We build small teaching robots and sell them to schools and hobbyists, mostly through educational dealers.
They ask for a tracked robot that drives about a classroom table and reacts to what is in front of it.

1. It drives forwards and backwards, turns on the spot, and measures the distance to a wall or box ahead from 50 mm to 2 m, whether the surface is dark or light. It should have a friendly face.
2. It fits a storage tray space 120 mm wide, 105 mm long and 95 mm high, and weighs at most 350 g ready to run.
3. It travels at least 100 mm/s on a level table and passes over objects 4 mm high between its tracks.
4. It runs for 3 hours on rechargeable cells of a size sold in any shop. A teacher changes them without tools. Flat or reversed cells must do no damage.
5. It uses the controller our lessons are written for: Arduino Nano, 43.2 x 17.8 mm, pin rows 15.24 mm apart at 2.54 mm pitch, mini-B USB. The cable, with a plug moulding up to 10.6 x 8.5 mm, goes in with the robot closed.
6. The off switch stops the tracks even with USB connected. A jammed track must not burn out a drive.
7. It carries a child's hand leaning on the middle of its top with 50 N, and does not come apart when lifted by its top.
8. A damaged track can be mended with hand tools, without scrapping all of it. No wiring shows outside.
9. It is used indoors, at 10 to 35 °C.
10. We expect to sell 100 a year. This is a cheap product, so cost matters in every piece.

We have a general workshop with machining, sheet metal, printing, woodwork and electronics benches, and the usual outside suppliers for moulding, castings, turned parts, circuit boards, finishing and standard hardware.

The designer's answer:

**What the brief comes down to**

1. **Loads.** I budget 275 g, or 2.7 N. Each track carries half; at a grip of 0.5 it slips at 0.7 N. The hand's 50 N is the structural case. Lifting by the top and a jammed track are the other two.

2. **Volume.** At 100 robots a year, moulds would be spread over few pieces, 3,200 links a year at most. The shaped plastic parts are therefore printed in PLA, and everything with a motor, contact or thread is bought where possible.

**Packing cells and drives into a small tub**

3. **Cells.** Four AA NiMH cells of 2,000 mAh hold 4.8 V x 2 Ah = 9.6 Wh. At 2.5 W that is 3.8 hours. Four AAA cells of about 800 mAh would last 1.5 hours. The AA cells weigh 104 g, which the mass limit allows. They sit two by two in a 58 x 31 x 30 mm holder, low across the middle.

4. **Drives.** Two continuous-rotation micro servos turn the tracks. Plain gearmotors would need a separate driver; a servo contains one and takes pulses straight from the controller. The servos stand back to back behind the battery, long sides upright. Laid flat, their 32.4 mm ears would not fit the 21.4 mm between the holder and the end wall.

5. **Driven end.** The rear wheels drive, so going forward they pull the ground run directly. Front drive would pull it round the idler.

6. **Tub and head.** The tub is 66 x 79 x 38 mm, with 1.6 mm walls and a 2 mm floor. Four pillars inside it carry the axles, locate the battery and support the head.

**Tracks that can be mended one link at a time**

7. **Links, not a belt.** A moulded rubber belt would grip better, but needs a tool and is scrapped whole. Each track has 16 printed links at 12.5 mm pitch, pinned with 1.75 mm filament whose ends are melted into heads. A screwdriver to slacken the track, cutters and a hot iron replace one link.

8. **Eight teeth.** Eight links round a wheel give a pitch radius of 6.25 / sin 22.5° = 16.3 mm and put the axle 20.6 mm above the table. Six would put it at 16.8 mm, and the servo's lower ear, 10.8 mm below the shaft, would reach into the tub's floor. The price of so few teeth is a rise and fall of 16.3 x (1 - cos 22.5°) = 1.2 mm.

9. **Guidance.** Pyramid teeth enter diamond windows in the links. The wheel flanges are 29.6 mm across, so the pins' 2.5 mm heads clear their rims by 0.3 mm.

10. **One link for both sides.** Pins enter from outside, where the lead-ins are. The same link is turned round for the other track, so the two chains run opposite ways.

**Torque, and the weight on a servo shaft**

11. **Torque.** Slipping the track needs 0.7 N x 16.3 mm = 0.011 N m, plus hinge friction. The servo gives 0.04 N m running and 0.13 N m stalled. Stall pulls 0.13 / 0.0163 = 8 N in the track, or 0.8 MPa beside a link's tongue bore (2 x 1 x 5 mm).

12. **Drive wheel on the spline.** The hand puts 50 x 22/50 / 2 = 11 N on each rear wheel. The track's middle is 10.5 mm outside the servo's bush, so the acetal spline sees 11 x 10.5 / 7.7 mm³ = 15 MPa, about a quarter of its strength. A separate axle and bearing would also stand a hand on a rear corner, but they add parts to a cheap product. The wheel takes the servo's two-arm horn, snipped from 32 to 21 mm to fit inside it.

13. **Idler.** It turns on a steel sleeve held by an M3 screw in a slot, with 2 mm forward for wear and 1 mm back for closing the chain. At 0.5 N m the screw clamps with about 0.5 / (0.2 x 0.003) = 830 N. A 12 mm collar and a 12 mm washer spread that over 3.5 mm of solid wall, at about 10 MPa.

**A head that is face, lid and electronics tray**

14. **Eyes.** An infrared sensor reads dark and light surfaces differently. An ultrasonic ranger, rated from 20 mm to 4 m, does not, and its two 16 mm cans make the face.

15. **Opening.** Screws would break the no-tools rule. Three snap tabs hold the head with 0.6 mm of overlap. Tipping it forward frees the rear tab first, and relieved front pillars let the other two swing out. Four legs key the head between the pillars and stop 0.3 mm above the battery.

16. **Carrier board.** It hangs under the roof, parts down, and holds the Nano with its USB socket at an opening in the rear wall. The switch breaks the servo supply, and a diode keeps USB power from the servos. Reversed cells trip the fuse, and a detector disconnects the supply below 4.0 V. Servo current above 0.6 A for a second means a jam, and the firmware stops both drives. A lesson's program replaces that firmware, and the 1.6 A fuse passes the 1.5 A of two stalled servos. So a comparator on the carrier must watch each servo as well: above 0.4 A for two seconds, it is to cut the supply until the robot is switched off and on. It isn't in the circuit yet, where both servos share one shunt; each needs its own. A servo draws about 0.75 x 0.04 / 0.13 = 0.23 A running; stalled it draws 0.75 A, and still 0.75 x 4.0 / 4.8 = 0.63 A when the cells are nearly flat.

17. **Leads.** Servo leads rise between the servos and loop over the battery with slack for lifting the head. Plugs are keyed, one size for each kind of lead. The two servo plugs are alike; swapping them does no damage, but the robot then backs when told to go forwards.

**Making**

- Tub: printed floor down. Head: printed roof down, with eye and switch holes drilled.
- Links: printed solid, tread up, so the pull runs along the layers; bores drilled in a jig, which sets the pitch.
- Wheels and servo clamps: printed flat. Idler bores are drilled.
- Track pins: cut from filament, ends melted with a hot iron in the track.
- Axle sleeves: turned from free-cutting steel and zinc plated.
- Carrier: FR4 board, assembled and soldered.
- Bought: servos, ranger, Nano, switch, holder, cells, connectors, screws, nuts and washers.

**Assembly and service**

1. Slip a clamp on each servo, seat it in its pillar and drive two screws from outside.
2. Push the horn into the drive wheel, fit both to the spline and drive the centre screw.
3. Slide in the backing washer and locknut; fit sleeve, idler, washer and screw, slid back.
4. Pin the links one by one on the drive wheel behind the tub. Close the loop, slide the idler forward until the track is almost straight, and tighten. Broken links are changed at the same place.
5. Load the cells and lower the holder in.
6. Fit the ranger, carrier and switch in the head, connect the plugs and snap the head on.

**Check against the brief**

- Size: met. Width 107.2 mm over the wheels, length 91.6 mm from eyes to rear treads, height 85.2 mm, in 120 x 105 x 95 mm.
- Mass: 275 g estimated; with every print solid it would be nearer 330 g, still inside the limit. To be weighed.
- Driving and turning: the servos run both ways; turning on the spot, with the treads skidding sideways, is to be tested.
- Speed: 183 mm/s unloaded. At 0.04 N m about 110 x (1 - 0.04/0.13) = 76 rpm, or 127 mm/s. At the 4.0 V cut-off the same torque leaves 110 x (4.0/4.8 - 0.04/0.13) = 58 rpm, or 96 mm/s, a miss: the tracks must take under 0.037 N m, or the cut-off must rise; to be tested.
- Clearance: met, 4.8 mm at the lowest point of the wheel's rise and fall, against 4 mm.
- Distance: within the ranger's rating; to be tested. The eyes are 70 mm up, so low objects can drop out of the beam close by; the lowest box seen at 50 mm is to be measured, and the eyes lowered if lessons use lower ones.
- Three hours: 3.8 on paper; to be tested.
- Cell changing: no tools, as the head unsnaps and the holder lifts out; the snap's force is to be tested. Cell protection and jam stop: the circuit's small parts and the firmware are not in this program; to be tested. The jam stop stays open until the carrier has its own cut-out, set between the running and the stalled current, whatever the Nano runs; before release it is to be tested with each track blocked and a lesson's program loaded.
- Controller and cable: met; the opening is 13 x 10 mm, the plug 10.6 x 8.5 mm.
- Off switch: provided for in the circuit; to be tested with USB connected.
- Hand load: with the hand in the middle the spline has margin; roof and joints to be tested. On a rear corner the same hand puts about 50 x 0.81 = 41 N on one drive wheel, close to the 45 N or so that would break its spline. That stays open: if the buyer wants corners covered, the drive wheels need a separate axle and bearing.
- Lifting: the rear snap should release at about 12 N, with print scatter from 6 to 18 N, against 2.7 N of weight; to be tested. A fall can pop the head off.
- Track repair: provided for; melting new pin heads so close to the wheel's rims is to be tested. Hidden wiring: met, as every lead runs inside the tub and head.
- Temperature: PLA softens near 55 °C, against 35 °C in the room; it must not be left in a hot car. Creep under the idler's screw is to be tested at 35 °C; if the track slackens, the torque must come down.
- Cost: not costed; pieces and track work are to be priced before release.

The servos have no encoders, so straight driving depends on trimming them. Grip of the hard treads on a polished table is also to be tested.

design.py (build123d, millimetres) builds the pieces and their assembly, and ends with product, the parts list, where each made piece names the folder of its shop programs. Its other words: bodies: what moves as one, the first standing still; joins: how the copies of a body hold; joints: a tree, each at 0 in the pose drawn; loops: pins that close a linkage; couples: gears, screws, belts and cables; followers: pushed along until they touch; rolls: how it runs on the floor; cables: drawn only; order: each copy with the way it comes from, and how far; show: about six seconds of the product at work; set: formed after fitting; along: threaded on before the wire is fixed; pushed: stays until it is moved on; yearly: how many are made in a year; spec: the ratings, loads, sizes and flows of such a product; drives: what moves each axis. Part 1 of 2:

FILE: design.py
"""Tracked desktop robot: a printed tub and head on two pinned tracks, two continuous servos, an ultrasonic ranger for eyes."""
import math
from collections import namedtuple

from build123d import *


SIDES = (-1, 1)  # left and right, as seen from the front; the robot faces -y
FIT = 0.2  # a side, between a print and what is pushed into it
ROOM = 0.3  # a side, round a bought unit that drops in
LEAD_IN = 0.4
WIRE_D, WIRE_STEP = 1.2, 1.3  # 24 AWG

# Track
PITCH = 12.5  # pin to pin, with the hinges' play pulled out
LINK_W, LINK_T, LINK_EDGE = 16, 4, 0.4
TONGUE_W, FORK_GAP, FORK_DEPTH = 5, 5.6, 3.8
SHOULDER = 10.1  # from the fork's pin
WINDOW = 7.2  # across the corners
TREAD_H, TREAD_TOP, TREAD_HIP = 2.3, 1.2, 1.8
PIN_D, FORK_BORE, TONGUE_BORE, PIN_LEAD_IN = 1.75, 1.8, 2, 0.3  # 1.75 filament: a push fit in the fork, free in the tongue
FORK_BORE_Y, TONGUE_BORE_Y = (FORK_BORE - PIN_D) / 2, PITCH - (TONGUE_BORE - PIN_D) / 2  # set in by their play, so that a pulled link has the wheels' pitch
PIN_HEAD_D, PIN_BEAD_L, PIN_FLAT_L, PIN_PLAY = 2.5, 1.7, 1, 0.1
PIN_BEAD_R, PIN_FLAT_R = 1.1, 0.4
TRACK_X = 43.3
HINGE_RANGE = (-100, 110)  # outward and inward, off the wheels
TEETH = 8
RUN_LINKS = 4  # between the axles
LINKS = TEETH + 2 * RUN_LINKS
STEP = 360 / TEETH
PITCH_R = PITCH / 2 / math.sin(math.radians(STEP / 2))
LINK_R = PITCH_R * math.cos(math.radians(STEP / 2))  # to a link's middle
PHASE = {-1: 22.5, 1: 0}  # of the foremost pin above level, left and right

# Wheels
AXLE_Z = PITCH_R + LINK_T / 2 + TREAD_H
IDLER_Y = -22  # with a new track
DRIVE_Y = IDLER_Y + RUN_LINKS * PITCH  # rear drive
DRUM_PLAY = 0.05
DRUM_R = LINK_R - LINK_T / 2 - DRUM_PLAY  # to the flats, on which the links lie
DRUM_W = LINK_W + 1
FLANGE_D, INNER_CONE, OUTER_CONE = 29.6, 0.4, 1.4  # the cones guide the links in, and the pins' heads pass over the rims
WHEEL_X, WHEEL_W = 33.6, 20  # inner face, width
TOOTH_BASE, TOOTH_TOP, TOOTH_H = 6.6, 2.4, 3.6
DISH_D, DISH_DEPTH, HUB_D, SPOKE_T, WEB_T = 23, 5, 9.6, 1.2, 5.2

# Body
BODY_W, BODY_L = 66, 79
BODY_Z, RIM_Z = 6, 44
BODY_WALL, FLOOR_T = 1.6, 2
BODY_CORNER, BODY_FOOT, FLOOR_CHAMFER = 4.4, 2.4, 1.2
FLOOR_Z = BODY_Z + FLOOR_T
SIDE_X, END_Y = BODY_W / 2 - BODY_WALL, BODY_L / 2 - BODY_WALL  # inside faces
SEAT_Z, PILLAR_FRONT = 42.6, -32  # the head stands on four pillars

# Head
HEAD_W, HEAD_L = 2 * (SIDE_X - FIT), 2 * (END_Y - FIT)
HEAD_TOP, HEAD_CORNER, HEAD_CHAMFER = 85.2, 5.2, 4.4
HEAD_WALL = 1.6
CHIN_Z, STEP_H, STEP_DEPTH = RIM_Z + 0.4, 3.6, 1.2
EYE_X, EYE_Z, EYE_HOLE = 13, 70.4, 16.5
EYE_COLLAR, EYE_RIB = 19.7, 8
TAB_X, TAB_W = 21.2, 8.8
TAB_ROOT, TAB_TIP = 2.4, 1.5  # thickness
TAB_GUSSET = 1
TAB_Y = HEAD_L / 2 - STEP_DEPTH  # outer face
TAB_BACK = TAB_Y - TAB_ROOT
TABS = [(-TAB_X, -1), (TAB_X, -1), (0, 1)]  # x and end
BARB_Z, BARB, BARB_LAND, BARB_NOSE, BARB_BACK = 38, 1, 0.4, 2.8, 1
CATCH, CATCH_PLAY, CATCH_RAMP, CATCH_W = 0.6, 0.2, 2.6, 13
TAB_SWING = 10  # room behind the front tabs
BAND_TOP = {-1: 49.4, 1: 63}  # front and rear
LEG_X, LEG_W, LEG_ROOT = 26.5, 8, 3  # they key the head between the pillars and hold the battery down
USB_OPENING = (13, 10, 1.5)  # passes the largest mini-B overmould, 10.6 x 8.5

# Micro servo SG90-HV: case 23 x 12.2 x 29, ear holes at 28, spline 4.8 with 21 teeth
SERVO_L, SERVO_W, SERVO_H = 23, 12.2, 22.5
TOWER_TOP, SPLINE_TOP, SPLINE_D, SPLINE_TEETH = 26, 29, 4.8, 21
EAR_AT, EAR_T, EAR_SPAN, EAR_HOLES = 16, 2.5, 32.4, 28
SERVO_MID = (SERVO_L - SERVO_W) / 2  # from the shaft to the case's middle
IDLE_TOWER_AT, IDLE_TOWER_D = 6, 5.4
SERVO_X = BODY_W / 2 - FIT - TOWER_TOP  # the case's bottom
SERVO_LEAD_AT = 4
EAR_X = SERVO_X + EAR_AT
PILLAR_X = EAR_X + EAR_T  # the pillars' inner faces
SERVO_SCREW_SUNK, SERVO_SCREW_L = 1.9, 14
SERVO_SCREW_X = BODY_W / 2 - SERVO_SCREW_SUNK
SERVO_SCREWS = [SERVO_MID + way * EAR_HOLES / 2 for way in (-1, 1)]  # above the shaft
CORBEL_H, CORBEL_ANGLE = 0.6, 33  # they shorten the bridge over the case
CLAMP_T, CLAMP_BAR, CLAMP_LAND, CLAMP_CORNER = 6.4, 2.4, 3, 1
HORN_L, HORN_HUB_D, HORN_TIP_D, HORN_H, HORN_T = 32, 7, 4, 4, 1.5  # the two-arm horn as it is packed with the servo
HORN_HOLES = [4.5 + 2 * k for k in range(6)]
HORN_CUT_L = 2 * HORN_HOLES[3]  # both arms are snipped off through their fourth holes
HORN_FIT, HORN_END_ROOM = 0.1, 0.5  # a side: a push fit on the arms' flanks, and room for the cut ends
HORN_X = SERVO_X + TOWER_TOP + FIT
HORN_TOP = HORN_X + HORN_H - WHEEL_X  # in the wheel
BRIDGE_STEP = 0.4
CENTRE_SCREW_L, CENTRE_WEB, CENTRE_HEAD_HOLE = 10, 3.4, 5.6
PILOT_D, SCREW_HOLE, SCREW_HEAD_HOLE = 1.6, 2.4, 4.6  # for 2 mm tapping screws

# Idler axle: it slides in a slot to take up the track, and its screw squeezes solid wall between two steel faces 12 across
SLEEVE_D, SLEEVE_BORE, COLLAR_D, COLLAR_T, COLLAR_SUNK, SLEEVE_CHAMFER = 5, 3.2, 12, 1.5, 1, 0.3
SLOT_FRONT, SLOT_REAR = IDLER_Y - 2, IDLER_Y + 1  # forward it takes up 4 mm of wear, back it gives slack for the closing pin
END_PLAY, AXLE_WALL = 0.3, 3.5
COLLAR_X = BODY_W / 2 - COLLAR_SUNK
WASHER_X = WHEEL_X + WHEEL_W - DISH_DEPTH + END_PLAY
JOURNAL_L = WASHER_X - COLLAR_X - COLLAR_T
IDLER_BORE, AXLE_HOLE, NUT_POCKET_AF = 5.2, 3.4, 5.8
AXLE_SCREW_L, WASHER_D, WASHER_T, WASHER_BORE, NUT_AF = 30, 7, 0.5, 3.2, 5.5
BACKING_D, BACKING_T, BACKING_X = 12, 1, COLLAR_X - AXLE_WALL  # a penny washer under the nut
NUT_X = BACKING_X - BACKING_T

# Battery: four AA cells, two by two
HOLDER_L, HOLDER_W, HOLDER_H, HOLDER_END = 58, 31, 30, 1.5
CELL_D, CELL_L, CELL_Y, CELL_Z, CONTACT_T = 14.3, 50.3, 7.6, 7.6, 0.5
HOLDER_Y, CELL_LIP = 1, 2.6
HOLDER_TOP = FLOOR_Z + HOLDER_H
RIB_W, RIB_H, BAY_LEAD_IN = 4, 20, 1
BAY_L = HOLDER_W + 2 * ROOM  # between the pillars

# HC-SR04 ranger: board 45 x 20, cans 16 x 12
CAN_D, CAN_L, CAN_MOUTH, CAN_OUT = 16, 12, 12.6, 6.5
RANGER_W, RANGER_H, PCB_T = 45, 20, 1.6
RANGER_Y = -HEAD_L / 2 - CAN_OUT + CAN_L  # the board's front
MESH_PITCH, MESH_WIRE, MESH_AT = 0.6, 0.2, 11.2

# Carrier board, parts facing down; places in its own frame
BOARD_W, BOARD_FRONT, BOARD_REAR = 52, RANGER_Y + PCB_T, TAB_BACK - ROOM
BOARD_Z = 76.6  # its bare side
BOARD_HOLES = [(x, y) for x in (-22, 22) for y in (-14, 29)]
BOARD_HOLE_D, BOARD_BOSS_D, BOARD_SCREW_L = 2.7, 5.4, 8  # the wide holes let the board be set against the ranger
BOARD_CORNER, BAY_CORNER = 2, 1
BOARD_BAY = (39, 3.5)  # in the front edge: it passes the ranger's chips, and the two ears beside it hold the ranger in
GRID, LEAD_HOLE = 2.54, 1
POST, POST_GRIP = 0.64, 0.04  # a square post, and how far its contact springs over it
POST_H, TAIL = 6, 3
NANO_AT, NANO_L, NANO_W, NANO_ROWS, NANO_PINS = (-6, 11), 43.2, 17.8, 15.24, 15
STRIP_H, SPACER_H = 8.5, 2.5
USB_SIZE = (7.7, 9.2, 4)  # mini-B

# Keyed JST plugs, a size for each kind of lead, so that none goes on backwards or into another's socket
Series = namedtuple("Series", "pitch end depth height floor wall post post_top hole cavity plug_h")
XH = Series(pitch=2.5, end=2.45, depth=5.75, height=7, floor=2, wall=0.85, post=POST, post_top=6, hole=LEAD_HOLE, cavity=1.6, plug_h=7.8)
PH = Series(pitch=2, end=1.95, depth=4.5, height=6, floor=1.5, wall=0.55, post=0.5, post_top=5, hole=0.75, cavity=1.4, plug_h=6.5)
SHROUD_OFFSET, KEY_W = 0.525, 1  # the shroud's middle from the posts
Port = namedtuple("Port", "at series ways")
SERVO_PORT = {-1: Port((13, -16), XH, 3), 1: Port((-13, -16), XH, 3)}
RANGER_PORT, BATTERY_PORT, SWITCH_PORT = Port((0, -21), XH, 4), Port((19, -5), XH, 2), Port((19, 4), PH, 2)

# Latching push switch, 12 mm series with a flat head: bezel 14, thread M12 x 0.75
SWITCH_X, SWITCH_Z, SWITCH_HOLE = -12, 54, 12.2
BEZEL_D, BEZEL_H, BUSH_D, BUSH_L, SWITCH_D, SWITCH_L, LUG_L, LUG_X = 14, 1.5, 12, 12, 10.5, 18, 4, 2.5
BUTTON_D, BUTTON_L, BUTTON_TRAVEL, PANEL_NUT_AF, PANEL_NUT_T = 9, 6, 2, 14, 2

LOW = (Align.CENTER, Align.CENTER, Align.MIN)
HIGH = (Align.CENTER, Align.CENTER, Align.MAX)


def octagon(width, length, corner, plane=Plane.XY):
    with BuildSketch(plane) as outline:
        Rectangle(width, length)
        chamfer(outline.vertices(), corner)
    return outline.sketch


def inner_chamfer(outer, wall):
    """The chamfer inside a wall of even thickness."""
    return outer - wall * (2 - math.sqrt(2))


def row(count, pitch):
    return [(k - (count - 1) / 2) * pitch for k in range(count)]


def side_plane(x, side):
    """Across the robot at x on that side, looking outward: its x is the robot's y on the right, its y is up."""
    return Plane((side * x, 0, 0), x_dir=(0, side, 0), z_dir=(side, 0, 0))


def end_plane(x, end):
    """A section along the robot at x: its x points toward that end, its y is up."""
    return Plane((x, 0, 0), x_dir=(0, end, 0), z_dir=(end, 0, 0))


def make_body():
    with BuildPart() as body:
        extrude(octagon(BODY_W, BODY_L, BODY_CORNER, Plane.XY.offset(BODY_Z)), RIM_Z - BODY_Z)
        chamfer(body.edges().group_by(Axis.Z)[0], BODY_FOOT)
        with BuildPart(mode=Mode.SUBTRACT) as room:
            extrude(octagon(2 * SIDE_X, 2 * END_Y, inner_chamfer(BODY_CORNER, BODY_WALL), Plane.XY.offset(FLOOR_Z)), RIM_Z - FLOOR_Z)
            chamfer(room.edges().group_by(Axis.Z)[0], FLOOR_CHAMFER)
        chamfer(body.faces().sort_by(Axis.Z)[-1].inner_wires()[0].edges(), LEAD_IN)

        with BuildPart() as fittings:
            # Pillars before and behind the battery: the front one carries the idler, the rear one the servo
            bay_front, bay_rear = (HOLDER_Y + y for y in row(2, BAY_L))
            corner = inner_chamfer(BODY_CORNER, BODY_WALL)
            with BuildSketch(Plane.XY.offset(FLOOR_Z)):
                Polygon((PILLAR_X, PILLAR_FRONT), (SIDE_X, PILLAR_FRONT), (SIDE_X, bay_front), (PILLAR_X, bay_front), align=None)
                Polygon((PILLAR_X, bay_rear), (SIDE_X, bay_rear), (SIDE_X, END_Y - corner), (SIDE_X - corner, END_Y), (PILLAR_X, END_Y), align=None)
            extrude(amount=SEAT_Z - FLOOR_Z)
            chamfer(fittings.edges().group_by(Axis.Z)[-1].filter_by(Axis.X).filter_by_position(Axis.Y, bay_front - FIT, bay_rear + FIT), BAY_LEAD_IN)
            # Ribs at the battery's end, in the corners of its bay
            rib_x = HOLDER_L / 2 + ROOM
            with BuildSketch(*[Plane.XZ.offset(-HOLDER_Y - y) for y in row(2, BAY_L - RIB_W)]):
                Polygon((rib_x, FLOOR_Z), (SIDE_X, FLOOR_Z), (SIDE_X, FLOOR_Z + RIB_H + SIDE_X - rib_x), (rib_x, FLOOR_Z + RIB_H), align=None)
            extrude(amount=RIB_W / 2, both=True)
            mirror(about=Plane.YZ)

        # Catches for the head's tabs: each a ridge with a ramp above and below; the end walls spring to let the barbs by
        nose, slope = TAB_Y + BARB - CATCH, BARB_BACK / BARB
        land = BARB_Z + CATCH_PLAY + CATCH * slope
        for x, end in TABS:
            with BuildSketch(end_plane(x, end)):
                Polygon((END_Y, land - (END_Y - nose) * slope), (END_Y, land + BARB_LAND + CATCH_RAMP), (nose, land + BARB_LAND), (nose, land), align=None)
            extrude(amount=CATCH_W / 2, both=True)
        # The front pillars are relieved, so that the tabs swing past them however far the head is tipped
        with Locations((0, PILLAR_FRONT + TAB_SWING / 2, SEAT_Z)):
            Box(2 * (TAB_X + FIT + ROOM) + TAB_W, TAB_SWING, TAB_SWING, align=HIGH, mode=Mode.SUBTRACT)

        for side in SIDES:
            drive, idler, travel = side * DRIVE_Y, side * (SLOT_FRONT + SLOT_REAR) / 2, SLOT_REAR - SLOT_FRONT
            # Pocket for the servo's case, opening for its gear tower, screw holes
            with BuildSketch(side_plane(PILLAR_X, side)):
                with Locations((drive, AXLE_Z + SERVO_MID + SERVO_L / 2)):
                    Rectangle(SERVO_W + 2 * ROOM, SERVO_L + ROOM, align=(Align.CENTER, Align.MAX))
                    Trapezoid(SERVO_W + 2 * ROOM, CORBEL_H, CORBEL_ANGLE, align=(Align.CENTER, Align.MIN))
            extrude(amount=SERVO_H - EAR_AT - EAR_T + ROOM, mode=Mode.SUBTRACT)
            with BuildSketch(side_plane(PILLAR_X, side)):
                with Locations((drive, AXLE_Z)):
                    Circle(SERVO_W / 2 + FIT)
                with Locations((drive, AXLE_Z + IDLE_TOWER_AT)):
                    Circle(IDLE_TOWER_D / 2 + ROOM)
                with Locations(*[(drive, AXLE_Z + up) for up in SERVO_SCREWS]):
                    Circle(SCREW_HOLE / 2)
            extrude(amount=BODY_W / 2, mode=Mode.SUBTRACT)
            with BuildSketch(side_plane(SERVO_SCREW_X, side)):
                with Locations(*[(drive, AXLE_Z + up) for up in SERVO_SCREWS]):
                    Circle(SCREW_HEAD_HOLE / 2)
                with Locations((drive, AXLE_Z)):
                    Rectangle(SCREW_HEAD_HOLE, -SERVO_SCREWS[0], align=(Align.CENTER, Align.MAX))
            extrude(amount=BODY_W / 2, mode=Mode.SUBTRACT)
            # Slot for the idler's M3 screw, and a guide with a lead-in for the sleeve's collar
            for x, width in ((BACKING_X, AXLE_HOLE), (COLLAR_X, COLLAR_D + 2 * FIT)):
                with BuildSketch(side_plane(x, side)):
                    with Locations((idler, AXLE_Z)):
                        SlotCenterToCenter(travel, width)
                extrude(amount=BODY_W / 2 - x, mode=Mode.SUBTRACT)
            chamfer(body.edges(Select.LAST).group_by(Axis.X)[-1 if side > 0 else 0], LEAD_IN)
            # The backing washer slides in a slit from the battery's bay, and a channel keeps the locknut from turning
            with BuildSketch(side_plane(BACKING_X, side)):
                with Locations((side * (SLOT_FRONT + bay_front) / 2, AXLE_Z)):
                    SlotCenterToCenter(bay_front - SLOT_FRONT, BACKING_D + 2 * FIT)
            extrude(amount=-BACKING_T - ROOM, mode=Mode.SUBTRACT)
            with BuildSketch(side_plane(PILLAR_X, side)):
                with Locations((idler, AXLE_Z)):
                    add(octagon(travel + NUT_POCKET_AF / math.cos(math.radians(30)) + 2 * FIT, NUT_POCKET_AF, 1))
            extrude(amount=NUT_X - PILLAR_X, mode=Mode.SUBTRACT)
    return body.part


def head_block(wall):
    """The head's outside, or with a wall its room: upright and top chamfers meet in a point."""
    width, length, top = HEAD_W - 2 * wall, HEAD_L - 2 * wall, HEAD_TOP - wall
    with BuildPart() as block:
        with Locations((0, 0, SEAT_Z)):
            Box(width, length, top - SEAT_Z, align=LOW)
        chamfer(block.edges().group_by(Axis.Z)[-1], inner_chamfer(HEAD_CHAMFER, wall))
        extrude(octagon(width, length, inner_chamfer(HEAD_CORNER, wall)), top, mode=Mode.INTERSECT)
    return block.part


def make_head():
    face_y, inside_y = -HEAD_L / 2, HEAD_L / 2 - HEAD_WALL
    with BuildPart() as head:
        add(head_block(0))
        add(head_block(HEAD_WALL), mode=Mode.SUBTRACT)
        # Bands inside both ends carry the tabs, and the rear one the switch
        for end, top in BAND_TOP.items():
            with BuildSketch(end_plane(0, end)):
                Polygon((TAB_BACK, SEAT_Z), (inside_y, SEAT_Z), (inside_y, top + inside_y - TAB_BACK), (TAB_BACK, top), align=None)
            extrude(amount=HEAD_W / 2, both=True)
        # Collars behind the eyes, each on a rib from the roof; the ranger's board stops on them
        with BuildSketch(Plane.XZ.offset(inside_y)):
            with Locations((-EYE_X, EYE_Z), (EYE_X, EYE_Z)):
                Circle(EYE_COLLAR / 2)
                Rectangle(EYE_RIB, HEAD_TOP - HEAD_WALL - EYE_Z, align=(Align.CENTER, Align.MIN))
        extrude(amount=-(RANGER_Y + inside_y))
        add(head_block(0), mode=Mode.INTERSECT)
        # Two legs on each side wall fit between the pillars: they take a push on the button or the USB plug, and shut the battery in
        wall_x, foot = HEAD_W / 2 - HEAD_WALL, HOLDER_TOP + ROOM
        with BuildSketch(*[Plane.XZ.offset(-HOLDER_Y - y) for y in row(2, BAY_L - 2 * FIT - LEG_W)]):
            Polygon((LEG_X, foot), (HEAD_W / 2 - BAY_LEAD_IN, foot), (HEAD_W / 2, foot + BAY_LEAD_IN), (HEAD_W / 2, SEAT_Z),
                    (wall_x, SEAT_Z + LEG_ROOT + wall_x - LEG_X), (LEG_X, SEAT_Z + LEG_ROOT), align=None)
            mirror(about=Plane.YZ)
        extrude(amount=LEG_W / 2, both=True)
        # The face ends above the rim, with a step along its lower edge
        with Locations((0, face_y, CHIN_Z)):
            Box(HEAD_W, 2 * (HEAD_CORNER + HEAD_WALL), STEP_H, align=HIGH, mode=Mode.SUBTRACT)
        with Locations((0, face_y, CHIN_Z)):
            Box(HEAD_W, 2 * STEP_DEPTH, STEP_H, align=LOW, mode=Mode.SUBTRACT)
        # Short snap tabs, 25 degrees to go on and 45 to come off. Tipped forward, the head clicks free at the rear and the front barbs swing out
        for x, end in TABS:
            with BuildSketch(end_plane(x, end)):
                Polygon((TAB_Y - TAB_TIP, BARB_Z - BARB_NOSE), (TAB_Y - FIT, BARB_Z - BARB_NOSE), (TAB_Y + BARB, BARB_Z - BARB_LAND), (TAB_Y + BARB, BARB_Z),
                        (TAB_Y, BARB_Z + BARB_BACK), (TAB_Y, CHIN_Z), (TAB_BACK, CHIN_Z), (TAB_BACK, SEAT_Z), align=None)
            extrude(amount=TAB_W / 2, both=True)
        # A gusset at the root of the rear tab
        with BuildSketch(end_plane(*TABS[-1])):
            Polygon((TAB_Y, SEAT_Z - TAB_GUSSET), (TAB_Y + TAB_GUSSET, SEAT_Z), (TAB_Y, SEAT_Z), align=None)
        extrude(amount=TAB_W / 2, both=True)
        # Eye holes for the HC-SR04's cans
        with Locations(*[Plane((x, RANGER_Y, EYE_Z), z_dir=(0, 1, 0)) for x in (-EYE_X, EYE_X)]):
            CounterSinkHole(EYE_HOLE / 2, EYE_HOLE / 2 + LEAD_IN, depth=CAN_L, counter_sink_angle=90)
        # Bosses for the carrier board
        with Locations(*[Plane((x, y, BOARD_Z), z_dir=(0, 0, -1)) for x, y in BOARD_HOLES]):
            Cylinder(BOARD_BOSS_D / 2, HEAD_TOP - HEAD_WALL - BOARD_Z, align=HIGH)
            CounterSinkHole(PILOT_D / 2, PILOT_D / 2 + LEAD_IN, depth=BOARD_SCREW_L - PCB_T + 1, counter_sink_angle=90)
        # USB opening and the switch's hole in the rear wall
        usb_z = BOARD_Z - 2 * PCB_T - STRIP_H - SPACER_H - USB_SIZE[2] / 2
        with BuildSketch(Plane.XZ.offset(-HEAD_L / 2)):
            with Locations((-NANO_AT[0], usb_z)):
                add(octagon(*USB_OPENING))
            with Locations((SWITCH_X, SWITCH_Z)):
                Circle(SWITCH_HOLE / 2)
        extrude(amount=HEAD_L / 2 - TAB_BACK, mode=Mode.SUBTRACT)
    return head.part


def make_track_link():
    """The fork's pin lies along x through the origin, the tongue's at y = PITCH; the tread points to +z."""
    r = LINK_T / 2
    with BuildPart() as link:
        with BuildSketch(Plane.YZ):
            SlotCenterPoint(((SHOULDER - r) / 2, 0), (0, 0), LINK_T)
        extrude(amount=LINK_W / 2, both=True)
        chamfer(link.faces().filter_by(Axis.X).edges(), LINK_EDGE)
        with BuildSketch(Plane.YZ):
            SlotCenterPoint((PITCH * 3 / 4, 0), (PITCH, 0), LINK_T)
        extrude(amount=TONGUE_W / 2, both=True)
        # The tread: one hipped ridge, which the window parts into two pads
        with BuildSketch(Plane.XY.offset(r)):
            with Locations((0, FORK_DEPTH)):
                Rectangle(LINK_W - 2 * LINK_EDGE, SHOULDER - r - FORK_DEPTH, align=(Align.CENTER, Align.MIN))
        with BuildSketch(Plane.XY.offset(r + TREAD_H)):
            with Locations((0, PITCH / 2)):
                Rectangle(LINK_W - 2 * TREAD_HIP, TREAD_TOP)
        loft(ruled=True)
        # Fork and diamond window, then the pin bores
        with BuildSketch():
            Rectangle(FORK_GAP, 2 * FORK_DEPTH)
            with Locations((0, PITCH / 2)):
                RegularPolygon(WINDOW / 2, 4)
        extrude(amount=LINK_T + TREAD_H, both=True, mode=Mode.SUBTRACT)
        # Each knuckle has a lead-in on the side that the pin comes from
        for y, bore, mouths in ((FORK_BORE_Y, FORK_BORE, (LINK_W / 2, -FORK_GAP / 2)), (TONGUE_BORE_Y, TONGUE_BORE, (TONGUE_W / 2,))):
            with Locations((0, y, 0)):
                Cylinder(bore / 2, LINK_W, rotation=(0, 90, 0), mode=Mode.SUBTRACT)
            with Locations(*[Plane((x, y, 0), z_dir=(1, 0, 0)) for x in mouths]):
                Cone(bore / 2, bore / 2 + PIN_LEAD_IN, PIN_LEAD_IN, align=HIGH, mode=Mode.SUBTRACT)
    return link.part


def make_track_pin():
    """Filament along x, melted to a bead outside (+x) and to a flat head inside."""
    end = LINK_W / 2 + PIN_PLAY
    with BuildPart() as pin:
        with BuildSketch() as half:
            Rectangle(2 * end, PIN_D / 2, align=(Align.CENTER, Align.MIN))
            with Locations((end, 0)):
                Rectangle(PIN_BEAD_L, PIN_HEAD_D / 2, align=Align.MIN)
            with Locations((-end, 0)):
                Rectangle(PIN_FLAT_L, PIN_HEAD_D / 2, align=(Align.MAX, Align.MIN))
            fillet(half.vertices().group_by(Axis.X)[-1].sort_by(Axis.Y)[-1], PIN_BEAD_R)
            fillet(half.vertices().group_by(Axis.X)[0].sort_by(Axis.Y)[-1], PIN_FLAT_R)
        revolve(axis=Axis.X)
    return pin.part


def wheel_blank():
    """Flanged eight-sided drum with a pyramid tooth on each flat; z = 0 faces the body."""
    middle, rim, core = TRACK_X - WHEEL_X, FLANGE_D / 2, DRUM_R - FIT / 2
    low, high = middle - DRUM_W / 2, middle + DRUM_W / 2
    with BuildPart() as wheel:
        with BuildSketch(Plane.XZ):
            Polygon((0, 0), (rim, 0), (rim, low - INNER_CONE), (core, low), (core, high), (rim, high + OUTER_CONE), (rim, WHEEL_W), (0, WHEEL_W), align=None)
        revolve(axis=Axis.Z)
        with BuildSketch(Plane.XY.offset(low - INNER_CONE)):
            RegularPolygon(DRUM_R, TEETH, major_radius=False, rotation=STEP / 2)
        extrude(amount=INNER_CONE + DRUM_W + OUTER_CONE)
        with BuildPart(mode=Mode.PRIVATE) as tooth:
            for out, across in ((DRUM_R, TOOTH_BASE), (DRUM_R + TOOTH_H, TOOTH_TOP)):
                with BuildSketch(Plane((out, 0, middle), x_dir=(0, 1, 0), z_dir=(1, 0, 0))):
                    RegularPolygon(across / 2, 4)
            loft(ruled=True)
        with PolarLocations(0, TEETH):
            add(tooth.part)
        # Dished outer face, hub and four spokes
        with BuildSketch(Plane.XY.offset(WEB_T)):
            Circle(DISH_D / 2)
            Circle(HUB_D / 2, mode=Mode.SUBTRACT)
            with PolarLocations(0, 2, angular_range=180):
                Rectangle(DISH_D + 1, SPOKE_T, mode=Mode.SUBTRACT)
        extrude(amount=WHEEL_W, mode=Mode.SUBTRACT)
        with Locations((0, 0, WHEEL_W - DISH_DEPTH)):
            Cylinder(DISH_D / 2, WHEEL_W, align=LOW, mode=Mode.SUBTRACT)
    return wheel.part


def horn_outline(gap, plane):
    with BuildSketch(plane) as outline:
        reach = (HORN_L - HORN_TIP_D) / 2
        Circle(HORN_HUB_D / 2 + gap)
        Polygon(*[(x, way * (w / 2 + gap)) for way in (-1, 1) for x, w in ((way * reach, HORN_TIP_D), (0, HORN_HUB_D - 1), (-way * reach, HORN_TIP_D))], align=None)
        with Locations((-reach, 0), (reach, 0)):
            Circle(HORN_TIP_D / 2 + gap)
    return outline.sketch


def make_drive_wheel():
    with BuildPart() as wheel:
        add(wheel_blank())
        # Pocket for the servo's horn and the centre screw's hole
        with BuildSketch():
            add(horn_outline(HORN_FIT, Plane.XY))
            Rectangle(HORN_CUT_L + 2 * HORN_END_ROOM, HORN_L, mode=Mode.INTERSECT)
        extrude(amount=HORN_TOP, mode=Mode.SUBTRACT)
        chamfer(wheel.faces().sort_by(Axis.Z)[0].inner_wires()[0].edges(), LEAD_IN)
        # Two steps let the pocket's roof bridge round the hole
        with Locations((0, 0, HORN_TOP)):
            Box(SCREW_HOLE, HORN_HUB_D, BRIDGE_STEP, align=LOW, mode=Mode.SUBTRACT)
            Box(SCREW_HOLE, SCREW_HOLE, 2 * BRIDGE_STEP, align=LOW, mode=Mode.SUBTRACT)
        with Locations((0, 0, WHEEL_W)):
            CounterBoreHole(SCREW_HOLE / 2, CENTRE_HEAD_HOLE / 2, WHEEL_W - HORN_TOP - CENTRE_WEB)
    return wheel.part


def make_idler_wheel():
    with BuildPart() as wheel:
        add(wheel_blank())
        # Plain bore on the axle sleeve
        with Locations(Plane.XY.rotated((180, 0, 0))):
            CounterSinkHole(IDLER_BORE / 2, IDLER_BORE / 2 + LEAD_IN, counter_sink_angle=90)
    return wheel.part


def make_servo_clamp():
    # A C round the servo's case, behind its ears; x is up in the robot, and the bar lies toward +y
    with BuildPart() as clamp:
        with BuildSketch() as outline:
            with Locations((0, -CLAMP_LAND)):
                Rectangle(EAR_HOLES + 2 * CLAMP_LAND, SERVO_W / 2 + ROOM + CLAMP_BAR + CLAMP_LAND, align=(Align.CENTER, Align.MIN))
            chamfer(outline.vertices(), CLAMP_CORNER)
            Rectangle(SERVO_L + 2 * ROOM, SERVO_W + 2 * ROOM, mode=Mode.SUBTRACT)
        extrude(amount=CLAMP_T)
        with Locations(*[(x, 0, CLAMP_T) for x in row(2, EAR_HOLES)]):
            CounterSinkHole(PILOT_D / 2, PILOT_D / 2 + FIT, counter_sink_angle=90)
    return clamp.part


def make_axle_sleeve():
    # z = 0 bears on the floor of its guide in the body's wall
    with BuildPart() as sleeve:
        Cylinder(SLEEVE_D / 2, COLLAR_T + JOURNAL_L, align=LOW)
        Cylinder(COLLAR_D / 2, COLLAR_T, align=LOW)
        chamfer([sleeve.edges().filter_by(GeomType.CIRCLE).sort_by(Axis.Z)[end] for end in (0, -1)], SLEEVE_CHAMFER)
        Hole(SLEEVE_BORE / 2)
    return sleeve.part


def make_carrier_board():
    # Under the head's roof
    with BuildPart() as board:
        with BuildSketch():
            with Locations((0, (BOARD_FRONT + BOARD_REAR) / 2)):
                RectangleRounded(BOARD_W, BOARD_REAR - BOARD_FRONT, BOARD_CORNER)
            with Locations((0, BOARD_FRONT)):
                RectangleRounded(BOARD_BAY[0], 2 * BOARD_BAY[1], BAY_CORNER, mode=Mode.SUBTRACT)
            with Locations(*BOARD_HOLES):
                Circle(BOARD_HOLE_D / 2, mode=Mode.SUBTRACT)
            with Locations(NANO_AT), GridLocations(NANO_ROWS, GRID, 2, NANO_PINS):
                Circle(LEAD_HOLE / 2, mode=Mode.SUBTRACT)
            for at, series, ways in (*SERVO_PORT.values(), RANGER_PORT, BATTERY_PORT, SWITCH_PORT):
                with Locations(at), GridLocations(series.pitch, 0, ways, 1):
                    Circle(series.hole / 2, mode=Mode.SUBTRACT)
        extrude(amount=PCB_T)
    return board.part


# Bought units, drawn by their outsides


def make_servo_case():
    # The shaft runs along z from the case's bottom; the long side lies toward +x
    with BuildPart() as case:
        with Locations((SERVO_MID, 0)):
            Box(SERVO_L, SERVO_W, SERVO_H, align=LOW)
        fillet(case.edges().filter_by(Axis.Z), 0.6)
        with BuildSketch(Plane.XY.offset(EAR_AT)):
            with Locations((SERVO_MID, 0)):
                RectangleRounded(EAR_SPAN, SERVO_W, 1)
            with Locations(*[(x, 0) for x in SERVO_SCREWS]):
                Circle(1.1, mode=Mode.SUBTRACT)
        extrude(amount=EAR_T)
        with BuildSketch(Plane.XY.offset(SERVO_H)):
            Circle(SERVO_W / 2 - 0.1)
            with Locations((IDLE_TOWER_AT, 0)):
                Circle(IDLE_TOWER_D / 2)
        extrude(amount=TOWER_TOP - SERVO_H)
        with Locations((-SERVO_W / 2, 0, SERVO_LEAD_AT)):
            Box(1, 5, 1.8)
        with Locations((0, 0, TOWER_TOP)):
            Hole(SPLINE_D / 2 + 0.05, TOWER_TOP - EAR_AT - EAR_T)
    return case.part


def spline(gap, plane):
    with BuildSketch(plane) as star:
        Polygon(*[Vector(SPLINE_D / 2 - 0.25 * (k % 2) + gap, 0).rotate(Axis.Z, k * 180 / SPLINE_TEETH) for k in range(2 * SPLINE_TEETH)], align=None)
    return star.sketch


def make_servo_output():
    with BuildPart() as output:
        with Locations((0, 0, TOWER_TOP)):
            Cylinder(SPLINE_D / 2, TOWER_TOP - EAR_AT - EAR_T - 0.1, align=HIGH)
        extrude(spline(0, Plane.XY.offset(TOWER_TOP)), SPLINE_TOP - TOWER_TOP)
        with Locations((0, 0, SPLINE_TOP)):
            Hole(PILOT_D / 2, 6)
    return output.part


def make_servo_horn():
    # The servo's own two-arm horn, its arms snipped to lie inside the wheel; z = 0 faces the case
    with BuildPart() as horn:
        Cylinder(HORN_HUB_D / 2, HORN_H - HORN_T, align=LOW)
        extrude(horn_outline(0, Plane.XY.offset(HORN_H - HORN_T)), HORN_T)
        extrude(spline(0.02, Plane.XY), SERVO_X + SPLINE_TOP - HORN_X, mode=Mode.SUBTRACT)
        Hole(SCREW_HOLE / 2)
        with Locations(*[(way * x, 0) for way in (-1, 1) for x in HORN_HOLES]):
            Hole(0.5)
        Box(HORN_CUT_L, HORN_L, HORN_H, align=LOW, mode=Mode.INTERSECT)
    return horn.part


def cross_recess(top, across, depth):
    with BuildPart() as recess:
        with Locations((0, 0, top)), PolarLocations(0, 2, angular_range=180):
            Box(across, across / 4, depth, align=HIGH)
    return recess.part


def make_tapping_screw(length):
    """Pan head, 2 mm."""
    with BuildPart() as screw:
        with BuildSketch(Plane.XZ) as half:
            Polygon((0, -length), (0.2, -length), (1, 1.6 - length), (1, 0), (1.9, 0), (1.9, 1.6), (0, 1.6), align=None)
            fillet(half.vertices().group_by(Axis.X)[-1].sort_by(Axis.Y)[-1], 0.7)
        revolve(axis=Axis.Z)
        add(cross_recess(1.6, 2, 1), mode=Mode.SUBTRACT)
    return screw.part


def make_axle_screw():
    with BuildPart() as screw:
        Cylinder(2.8, 2.4, align=LOW)
        fillet(screw.edges().sort_by(Axis.Z)[-1], 1.2)
        Cylinder(1.5, AXLE_SCREW_L, align=HIGH)
        add(cross_recess(2.4, 3, 1.6), mode=Mode.SUBTRACT)
    return screw.part


def make_washer(outside, thickness):
    with BuildPart() as washer:
        Cylinder(outside / 2, thickness, align=LOW)
        Hole(WASHER_BORE / 2)
    return washer.part


def make_axle_nut():
    with BuildPart() as nut:
        with BuildSketch():
            RegularPolygon(NUT_AF / 2, 6, major_radius=False)
        extrude(amount=2.4)
        Cylinder(2.6, 4, align=LOW)
        Hole(1.5)
    return nut.part


CELLS = [(y * CELL_Y, z * CELL_Z, y * z) for y in (-1, 1) for z in (-1, 1)]  # y, z, and the way that plus points


def make_battery_holder():
    # Back to back, about its middle, with its contacts and springs
    inside = HOLDER_L - 2 * HOLDER_END
    spring = inside - CONTACT_T - CELL_L
    with BuildPart() as holder:
        Box(HOLDER_L, HOLDER_W, HOLDER_H)
        fillet(holder.edges().filter_by(Axis.X), 3)
        with BuildSketch(Plane.YZ):
            with Locations(*[(y, z) for y, z, _ in CELLS]):
                Circle(CELL_D / 2 + FIT)
            with Locations(*[(0, way * (CELL_Z + CELL_D / 2)) for way in (-1, 1)]):
                Rectangle(HOLDER_W, CELL_D - 2 * CELL_LIP)
        extrude(amount=inside / 2, both=True, mode=Mode.SUBTRACT)
        for y, z, way in CELLS:
            with Locations(Plane((way * inside / 2, y, z), z_dir=(-way, 0, 0))):
                Cylinder(3, CONTACT_T, align=LOW)
            with Locations(Plane((-way * inside / 2, y, z), z_dir=(way, 0, 0))):
                Cone(4, 2.5, spring, align=LOW)
    return holder.part


def make_cell():
    with BuildPart() as cell:
        Cylinder(CELL_D / 2, CELL_L - 1.2, align=LOW)
        chamfer(cell.edges().filter_by(GeomType.CIRCLE), 0.4)
        Cylinder(2.55, CELL_L, align=LOW)
    return cell.part


RANGER_PINS_AT = (-RANGER_H / 2 - 1, -PCB_T - GRID / 2)  # where the pins leave the header, below and behind the board


def make_ranger_board():
    # The cans stand on z = 0; y is up
    with BuildPart() as board:
        Box(RANGER_W, RANGER_H, PCB_T, align=HIGH)
        with GridLocations(RANGER_W - 4, RANGER_H - 3.5, 2, 2):
            Hole(0.9)
        with BuildSketch():
            with Locations((0, 7.5)):
                SlotOverall(10, 4)
        extrude(amount=3.4)
        with Locations(*[(x, 0, -PCB_T) for x in row(3, 14)]):
            Box(4, 9, 1.5, align=HIGH)
        with Locations((0, RANGER_PINS_AT[0] + 2, RANGER_PINS_AT[1])):
            Box(4 * GRID, 4, GRID)
        with Locations(*[(x, RANGER_PINS_AT[0] - POST_H / 2, RANGER_PINS_AT[1]) for x in row(4, GRID)]):
            Box(POST, POST_H, POST)
    return board.part


def make_ranger_can():
    """Aluminium can with a rolled rim; the piezo disc's cone stands inside."""
    with BuildPart() as can:
        Cylinder(CAN_D / 2, CAN_L, align=LOW)
        fillet(can.edges().sort_by(Axis.Z)[-1], 0.5)
        with Locations((0, 0, CAN_L)):
            Hole(CAN_MOUTH / 2, CAN_L - 4)
        with BuildSketch(Plane.XZ):
            Polygon((0, 4), (1, 4), (1, 7), (3.4, 8.6), (3.4, 8.9), (0.6, 7.6), (0, 8), align=None)
        revolve(axis=Axis.Z)
    return can.part


def make_ranger_mesh():
    """Black gauze over a black liner."""
    bore = CAN_MOUTH / 2 - 0.4
    grid = row(round(2 * bore / MESH_PITCH), MESH_PITCH)
    with BuildPart() as mesh:
        with Locations((0, 0, 4)):
            Cylinder(CAN_MOUTH / 2, MESH_AT - 4, align=LOW)
        with Locations((0, 0, 5)):
            Cylinder(bore, MESH_AT - MESH_WIRE - 5, align=LOW, mode=Mode.SUBTRACT)
        with Locations((0, 0, 4)):
            Cylinder(1, 1, align=LOW, mode=Mode.SUBTRACT)
        with BuildSketch(Plane.XY.offset(MESH_AT).rotated((0, 0, 30))):
            with Locations(*[(x, y) for x in grid for y in grid if math.hypot(x, y) < bore - MESH_PITCH / 2]):
                Rectangle(MESH_PITCH - MESH_WIRE, MESH_PITCH - MESH_WIRE)
        extrude(amount=-MESH_WIRE, mode=Mode.SUBTRACT)
    return mesh.part


def make_nano():
    # Arduino Nano, 15.24 between its rows; z = 0 stands on the socket strips, USB toward +y
    top = SPACER_H + PCB_T
    with BuildPart() as nano:
        with Locations((0, 0, SPACER_H)):
            Box(NANO_W, NANO_L, PCB_T, align=LOW)
        with GridLocations(NANO_ROWS, 0, 2, 1):
            Box(GRID - 0.1, NANO_PINS * GRID, SPACER_H, align=LOW)
        with Locations((0, 0, -POST_H)), GridLocations(NANO_ROWS, GRID, 2, NANO_PINS):
            Box(POST, POST, POST_H + top + 1, align=LOW)
        with Locations((0, 4, top)):
            Box(7, 7, 1.1, rotation=(0, 0, 45), align=LOW)
        with Locations((0, -6, top)):
            Box(6, 3.5, 2, align=LOW)
        with Locations((0, NANO_L / 2 + 1.2 - USB_SIZE[1] / 2, top + USB_SIZE[2] / 2)):
            Box(*USB_SIZE)
            with Locations((0, 2, 0)):
                Box(USB_SIZE[0] - 0.8, USB_SIZE[1] - 4, USB_SIZE[2] - 0.8, mode=Mode.SUBTRACT)
    return nano.part


def make_socket_strip():
    with BuildPart() as strip:
        Box(GRID, NANO_PINS * GRID, STRIP_H, align=LOW)
        with GridLocations(0, GRID, 1, NANO_PINS):
            Cylinder(LEAD_HOLE / 2 - 0.05, TAIL, align=HIGH)
            with Locations((0, 0, STRIP_H)):
                Box(POST - POST_GRIP, POST - POST_GRIP, POST_H + 0.5, align=HIGH, mode=Mode.SUBTRACT)
    return strip.part


def plug_outline(port, plane):
    """The plug's section, with a key at each outer post."""
    series, span = port.series, (port.ways - 1) * port.series.pitch
    with BuildSketch(plane) as outline:
        with Locations((0, SHROUD_OFFSET)):
            Rectangle(span + 2 * (series.end - series.wall), series.depth - 2 * series.wall)
        with Locations(*[(x, SHROUD_OFFSET - (series.depth - series.wall) / 2) for x in row(2, span)]):
            Rectangle(KEY_W, series.wall)
    return outline.sketch


def make_socket(port):
    series = port.series
    with BuildPart() as socket:
        with Locations((0, SHROUD_OFFSET)):
            Box((port.ways - 1) * series.pitch + 2 * series.end, series.depth, series.height, align=LOW)
        extrude(plug_outline(port, Plane.XY.offset(series.floor)), series.height, mode=Mode.SUBTRACT)
        with Locations(*[(x, 0, -TAIL) for x in row(port.ways, series.pitch)]):
            Box(series.post, series.post, TAIL + series.post_top, align=LOW)
    return socket.part


def make_plug(port):
    series, contact = port.series, port.series.post_top - port.series.floor
    with BuildPart() as plug:
        extrude(plug_outline(port, Plane.XY), series.plug_h)
        with Locations((0, SHROUD_OFFSET, series.plug_h)):
            Box((port.ways - 1) * series.pitch + 2 * series.end, series.depth - 2 * series.wall, 1, align=HIGH)
        with GridLocations(series.pitch, 0, port.ways, 1):
            Box(series.post - POST_GRIP, series.post - POST_GRIP, contact, align=LOW, mode=Mode.SUBTRACT)
            with Locations((0, 0, contact)):
                Box(series.cavity, series.cavity, series.plug_h, align=LOW, mode=Mode.SUBTRACT)
    return plug.part


def make_switch():
    # z = 0 bears on the outside of the wall
    with BuildPart() as switch:
        Cylinder(BEZEL_D / 2, BEZEL_H, align=LOW)
        chamfer(switch.edges().sort_by(Axis.Z)[-1], BEZEL_H / 2)
        Cylinder(BUSH_D / 2, BUSH_L, align=HIGH)
        Cylinder(SWITCH_D / 2, SWITCH_L, align=HIGH)
        with Locations(*[(x, 0, -SWITCH_L) for x in (-LUG_X, LUG_X)]):
            Box(0.5, 2, LUG_L, align=HIGH)
        with Locations((0, 0, BEZEL_H)):
            Hole(BUTTON_D / 2 + 0.05, BUTTON_L + BUTTON_TRAVEL)
    return switch.part


def make_switch_button():
    with BuildPart() as button:
        with Locations((0, 0, BEZEL_H)):
            Cylinder(BUTTON_D / 2, BUTTON_L, align=HIGH)
        fillet(button.edges().sort_by(Axis.Z)[-1], 0.3)
    return button.part


def make_switch_nut():
    with BuildPart() as nut:
        with BuildSketch():
            RegularPolygon(PANEL_NUT_AF / 2, 6, major_radius=False)
        extrude(amount=PANEL_NUT_T)
        Hole(BUSH_D / 2)
    return nut.part


# Places


def on_axis(side, x, y, z=AXLE_Z, turn=0):
    """z points outward on that side; x points up, then is turned so many degrees toward the rear."""
    return Plane((side * x, y, z), x_dir=(0, math.sin(math.radians(turn)), math.cos(math.radians(turn))), z_dir=(side, 0, 0)).location


def on_wheel(side, x, y):
    return on_axis(side, x, y, turn=PHASE[side] + STEP / 2)


def on_board(at, up=0):
    return Location((0, 0, BOARD_Z), (0, 180, 0)) * Pos(*at, PCB_T + up)


def in_socket(port):
    return on_board(port.at, port.series.floor)


def bow(side):
    """At rest the runs bow by so many degrees, until a tread meets the floor."""
    return math.degrees(math.asin(PITCH_R * (1 - math.cos(math.radians(PHASE[side]))) / PITCH))


def idler_y(side):
    """The idler is slid forward until its track is all but straight, with no pull left on the servo."""
    return IDLER_Y + 2 * PITCH * (1 - math.cos(math.radians(bow(side))))


def link_turns(side, turned=0):
    """How far each link has come round from the top of the loop, once the wheels have turned so far forward.
    The tongues point down the front on the left, and up it on the right."""
    turns = []
    for k in range(LINKS):
        half, along = divmod(STEP / 2 - PHASE[side] + turned - side * k * STEP, 360)
        turns.append(180 * (half + 1) + (along if along <= 180 else 180 + (0 if turned else bow(side)) * (along - 270) / STEP))
    return turns


def link_places(side):
    """The first link sits on the lowest tooth of the drive wheel, and each of the others hangs on the one before."""
    turns = link_turns(side)
    first = Location((side * TRACK_X, DRIVE_Y, AXLE_Z), (turns[0], 0, 90 - 90 * side))
    places = [first * Pos(0, -PITCH / 2, LINK_R)]
    for before, turn in zip(turns, turns[1:]):
        places.append(places[-1] * Pos(0, PITCH, 0) * Rot(side * (turn - before), 0, 0))
    return places


def hinge_bends(side, turned=0):
    turns = link_turns(side, turned)
    return [turn - before for before, turn in zip(turns, turns[1:])]

HOLDER_PLACE = Pos(0, HOLDER_Y, FLOOR_Z + HOLDER_H / 2)
RANGER_PLACE = Plane((0, RANGER_Y, EYE_Z), x_dir=(1, 0, 0), z_dir=(0, -1, 0)).location
SWITCH_PLACE = Plane((SWITCH_X, HEAD_L / 2, SWITCH_Z), x_dir=(1, 0, 0), z_dir=(0, 1, 0)).location

if __name__ == "__main__":
    link, pin, drive_wheel, idler_wheel = make_track_link(), make_track_pin(), make_drive_wheel(), make_idler_wheel()
    case, output, horn, clamp = make_servo_case(), make_servo_output(), make_servo_horn(), make_servo_clamp()
    sleeve, axle_screw, nut = make_axle_sleeve(), make_axle_screw(), make_axle_nut()
    washer, backing = make_washer(WASHER_D, WASHER_T), make_washer(BACKING_D, BACKING_T)
    servo_screw, centre_screw, board_screw = make_tapping_screw(SERVO_SCREW_L), make_tapping_screw(CENTRE_SCREW_L), make_tapping_screw(BOARD_SCREW_L)
    cell, can, mesh, strip = make_cell(), make_ranger_can(), make_ranger_mesh(), make_socket_strip()
    servo_socket, servo_plug = make_socket(SERVO_PORT[1]), make_plug(SERVO_PORT[1])
    cell_foot = CELL_L + CONTACT_T + HOLDER_END - HOLDER_L / 2
    assembly = Compound(children=[
        Location() * make_body(),  # Body-1
        Location() * make_head(),  # Head-1
        *[place * link for side in SIDES for place in link_places(side)],  # Track link
        *[place * pin for side in SIDES for place in link_places(side)],  # Track pin
        *[on_wheel(side, WHEEL_X, DRIVE_Y) * drive_wheel for side in SIDES],  # Drive wheel
        *[on_wheel(side, WHEEL_X, idler_y(side)) * idler_wheel for side in SIDES],  # Idler wheel
        *[on_axis(side, SERVO_X, DRIVE_Y) * case for side in SIDES],  # Servo case
        *[on_wheel(side, SERVO_X, DRIVE_Y) * output for side in SIDES],  # Servo output
        *[on_wheel(side, HORN_X, DRIVE_Y) * horn for side in SIDES],  # Servo horn
        *[on_axis(side, EAR_X - CLAMP_T, DRIVE_Y, AXLE_Z + SERVO_MID, 90 - 90 * side) * clamp for side in SIDES],  # Servo clamp
        *[on_axis(side, SERVO_SCREW_X, DRIVE_Y, AXLE_Z + up) * servo_screw for side in SIDES for up in SERVO_SCREWS],  # Servo screw
        *[on_wheel(side, HORN_X + HORN_H + CENTRE_WEB, DRIVE_Y) * centre_screw for side in SIDES],  # Centre screw
        *[on_axis(side, COLLAR_X, idler_y(side)) * sleeve for side in SIDES],  # Axle sleeve
        *[on_axis(side, WASHER_X, idler_y(side)) * washer for side in SIDES],  # Axle washer
        *[on_axis(side, WASHER_X + WASHER_T, idler_y(side)) * axle_screw for side in SIDES],  # Axle screw
        *[on_axis(side, NUT_X, idler_y(side)) * backing for side in SIDES],  # Backing washer
        *[on_axis(side, NUT_X, idler_y(side)) * Rot(180, 0, 90) * nut for side in SIDES],  # Axle nut
        HOLDER_PLACE * make_battery_holder(),  # Battery holder-1
        *[HOLDER_PLACE * Location((-way * cell_foot, y, z), (0, 90 * way, 0)) * cell for y, z, way in CELLS],  # Cell
        RANGER_PLACE * make_ranger_board(),  # Ranger board-1
        *[RANGER_PLACE * Pos(side * EYE_X, 0) * can for side in SIDES],  # Ranger can
        *[RANGER_PLACE * Pos(side * EYE_X, 0) * mesh for side in SIDES],  # Ranger mesh
        on_board((0, 0), -PCB_T) * make_carrier_board(),  # Carrier board-1
        *[on_board(at) * board_screw for at in BOARD_HOLES],  # Board screw
        *[on_board(NANO_AT) * Pos(x, 0) * strip for x in row(2, NANO_ROWS)],  # Socket strip
        on_board(NANO_AT, STRIP_H) * make_nano(),  # Nano-1
        *[on_board(SERVO_PORT[side].at) * servo_socket for side in SIDES],  # Servo socket
        *[in_socket(SERVO_PORT[side]) * servo_plug for side in SIDES],  # Servo plug
        on_board(BATTERY_PORT.at) * make_socket(BATTERY_PORT),  # Power socket-1
        in_socket(BATTERY_PORT) * make_plug(BATTERY_PORT),  # Power plug-1
        on_board(SWITCH_PORT.at) * make_socket(SWITCH_PORT),  # Switch socket-1
        in_socket(SWITCH_PORT) * make_plug(SWITCH_PORT),  # Switch plug-1
        on_board(RANGER_PORT.at) * make_socket(RANGER_PORT),  # Ranger socket-1
        in_socket(RANGER_PORT) * make_plug(RANGER_PORT),  # Ranger plug-1
        SWITCH_PLACE * make_switch(),  # Switch-1
        SWITCH_PLACE * make_switch_button(),  # Switch button-1
        SWITCH_PLACE * Pos(0, 0, TAB_BACK - HEAD_L / 2 - PANEL_NUT_T) * make_switch_nut(),  # Switch nut-1
    ])

BLUE, WHITE = "#0b47b5 plastic", "#f2f2f2 plastic"
RUNNING, STALL, RPM = 0.04, 0.13, 110
SERVO = f"continuous-rotation micro servo SG90-HV, 4.8 V, {STALL} N m, {RPM} rpm"
RANGER = "ultrasonic ranger HC-SR04, 5 V 15 mA"
SWITCH = "latching push switch, 12 mm flat head, 36 V 2 A"
NAMES = ((1, "left"), (2, "right"))
UP, DOWN, FORWARD = [0, 0, 1], [0, 0, -1], [0, -1, 0]
PLUGGED = {f"{lead} plug-{n}": f"{lead} socket-{n}" for lead, n in (("Servo", 1), ("Servo", 2), ("Power", 1), ("Switch", 1), ("Ranger", 1))}
SOLDERED = ["Socket strip-1", "Socket strip-2", *PLUGGED.values()]


def track_copies(n, piece):
    return [f"{piece}-{(n - 1) * LINKS + k}" for k in range(1, LINKS + 1)]


def track_joints(side, n, name):
    """The drive wheel's teeth pull the links, and the links turn the idler."""
    axis, places = [1, 0, 0], link_places(side)
    joints = [
        {"name": f"{name} drive", "type": "hinge", "on": "chassis", "moves": f"{name} drive wheel", "at": [side * WHEEL_X, DRIVE_Y, AXLE_Z], "axis": axis},
        {"name": f"{name} idler", "type": "hinge", "on": "chassis", "moves": f"{name} idler wheel", "at": [side * TRACK_X, idler_y(side), AXLE_Z], "axis": axis},
        {"name": f"{name} track", "type": "hinge", "on": "chassis", "moves": f"{name} link 1", "at": [side * TRACK_X, DRIVE_Y, AXLE_Z], "axis": axis,
         "range": [end - link_turns(side)[0] for end in (180, 360)], "limp": True}]
    for k, bend in enumerate(hinge_bends(side), 2):
        joints.append({"name": f"{name} hinge {k}", "type": "hinge", "on": f"{name} link {k - 1}", "moves": f"{name} link {k}", "at": list(places[k - 1].position), "axis": axis,
                       "range": sorted(round(-side * end - bend, 1) for end in HINGE_RANGE), "limp": True})
    return joints


def drive_moves(start, end, seconds):
    way, moves = 1 if end > start else -1, []
    for half in range(start + way, end + way, way):
        turned, move = half * STEP / 2, {"roll": half * PITCH / 2}
        for side, (_, name) in zip(SIDES, NAMES):
            move[f"{name} drive"] = turned
            for k, (rest, bend) in enumerate(zip(hinge_bends(side), hinge_bends(side, turned)), 2):
                move[f"{name} hinge {k}"] = bend - rest
        moves.append({"move": move, "seconds": round(seconds / abs(end - start), 2), "steady": True})
    return moves


def lead(colours, way):
    """Wires side by side. Each station: the middle, the heading, and the step from wire to wire."""
    return [{"d": WIRE_D, "finish": f"{colour} rubber", "through": [["chassis", [round(v, 2) for v in Vector(at) + Vector(step) * k], list(heading)] for at, heading, step in way]}
            for colour, k in zip(colours, row(len(colours), 1))]


def into_plug(port):
    series = port.series
    return [(on_board(port.at, up).position, UP, (series.pitch, 0, 0)) for up in (series.floor + series.plug_h + 1, series.post_top)]


def servo_lead(side):
    """Down from the case, up between the servos, and in a loop of slack over the battery."""
    x, z, along, across = SERVO_X + SERVO_LEAD_AT, AXLE_Z - SERVO_W / 2 - 0.5, (0, -1.7, 0), (WIRE_STEP, 0, 0)
    return lead(("brown", "red", "orange"), [
        ((side * x, DRIVE_Y, z), DOWN, along), ((side * (x - 4), DRIVE_Y, z - 4), (-side, 0, 0), along), ((side * (x - 8), DRIVE_Y, z), UP, along),
        ((side * (x - 8), DRIVE_Y, 30), UP, along), ((side * 5, 17, 42), FORWARD, across), ((side * 20, -6, 42), FORWARD, across),
        ((side * 20, -22, 43), FORWARD, (0, 0, WIRE_STEP)), ((side * 14, -28, 45), (-side, 0, 0), (0, 0, WIRE_STEP)), ((side * 10, -21, 48), (0, 2, 1), across),
        *into_plug(SERVO_PORT[side])])


def battery_lead():
    x, across = (HOLDER_END - HOLDER_L) / 2, (WIRE_STEP, 0, 0)
    return lead(("red", "black"), [
        ((x, HOLDER_Y, HOLDER_TOP), UP, (0, -3, 0)), ((-19, 3, 47), (1, 0, 0), (0, -WIRE_STEP, 0)), ((10, 8, 48), (1, 0, 0), (0, -WIRE_STEP, 0)),
        ((17, 1, 49), FORWARD, across), ((10, -5, 50), (-1, 0, 0), (0, WIRE_STEP, 0)), ((-10, -5, 52), (-1, 0, 0), (0, WIRE_STEP, 0)),
        *into_plug(BATTERY_PORT)])


def switch_lead():
    lugs = (SWITCH_PLACE * Pos(0, 0, -SWITCH_L - LUG_L)).position
    return lead(("red", "red"), [(lugs, FORWARD, (2 * LUG_X, 0, 0)), ((-16, 9, 55), (-1, -2, 1), (PH.pitch, 0, 0)), *into_plug(SWITCH_PORT)])


def ranger_lead():
    """Soldered to the ranger's four posts."""
    start, across = (RANGER_PLACE * Pos(0, RANGER_PINS_AT[0] - POST_H, RANGER_PINS_AT[1])).position, (WIRE_STEP, 0, 0)
    return lead(("red", "yellow", "green", "black"), [
        (start, DOWN, (GRID, 0, 0)), (start + Vector(0, 0, -2), DOWN, (GRID, 0, 0)), (start + Vector(0, 5, -7), (0, 1, 0), across), (start + Vector(0, 10, -2), UP, across),
        *into_plug(RANGER_PORT)])


def running_gear_steps(side, n):
    """Both wheels go on first, the idler slid back. Each link is laid on the drive wheel behind the body, where the iron reaches both ends of its pin,
    and the wheel is turned on by a tooth; a broken link is changed there too. The idler is then slid forward, and its screw tightened to 0.5 N m."""
    out, links, pins = [side, 0, 0], track_copies(n, "Track link"), track_copies(n, "Track pin")
    lay = [{"put": [copy], "from": [round(v, 3) for v in Plane(place).z_dir], "travel": 10} for copy, place in zip(links, link_places(side))]
    pin = [{"put": [copy], "from": out, "travel": 25} for copy in pins]
    return [
        {"group": f"servo {n}", "steps": [
            {"put": [f"Servo case-{n}", f"Servo output-{n}"]},
            {"put": [f"Servo clamp-{n}"], "from": [0, -1, 0], "travel": 15}]},
        {"put": [f"@servo {n}"], "path": [[-side * 11, 0, 0], [0, 0, 40]]},
        {"put": [f"Servo screw-{2 * n - 1}", f"Servo screw-{2 * n}"], "from": out, "travel": 20},
        # The horn is snipped with side cutters and pushed into the wheel on the bench; the two go on at any tooth of the spline
        {"group": f"sprocket {n}", "steps": [
            {"put": [f"Drive wheel-{n}"]},
            {"put": [f"Servo horn-{n}"], "from": [-side, 0, 0], "travel": 10}]},
        {"put": [f"@sprocket {n}"], "from": out, "travel": 10},
        {"put": [f"Centre screw-{n}"], "from": out, "travel": 25},
        {"put": [f"Backing washer-{n}"], "path": [[0, 15, 0], [0, 0, 35]]},
        {"put": [f"Axle nut-{n}"], "path": [[-side * 10, 0, 0], [0, 0, 30]]},
        {"put": [f"Axle sleeve-{n}"], "from": out, "travel": 10},
        {"put": [f"Idler wheel-{n}"], "from": out, "travel": 20},
        {"put": [f"Axle washer-{n}"], "from": out, "travel": 10},
        {"put": [f"Axle screw-{n}"], "from": out, "travel": 40},
        lay[0], *[step for pair in zip(lay[1:], pin[1:]) for step in pair], pin[0],
    ]


product = {
    "name": "Tracked desktop robot",
    "yearly": 100,
    "pieces": {
        "Body": {"folder": "body", "material": "PLA", "finish": WHITE},
        "Head": {"folder": "head", "material": "PLA", "finish": BLUE},
        "Track link": {"folder": "track_link", "material": "PLA", "finish": BLUE},
        "Track pin": {"folder": "track_pin", "material": "PLA", "finish": WHITE, "set": True},
        "Drive wheel": {"folder": "drive_wheel", "material": "PLA", "finish": WHITE},
        "Idler wheel": {"folder": "idler_wheel", "material": "PLA", "finish": WHITE},
        "Servo clamp": {"folder": "servo_clamp", "material": "PLA", "finish": WHITE},
        "Axle sleeve": {"folder": "axle_sleeve", "material": "free-cutting steel 11SMnPb30", "finish": "zinc steel"},
        "Carrier board": {"folder": "carrier_board", "material": "FR4", "finish": "#1d6b35 plastic"},
        "Servo case": {"bought": SERVO, "material": "ABS", "finish": "#1c35a8 plastic", "grams": 8.5},
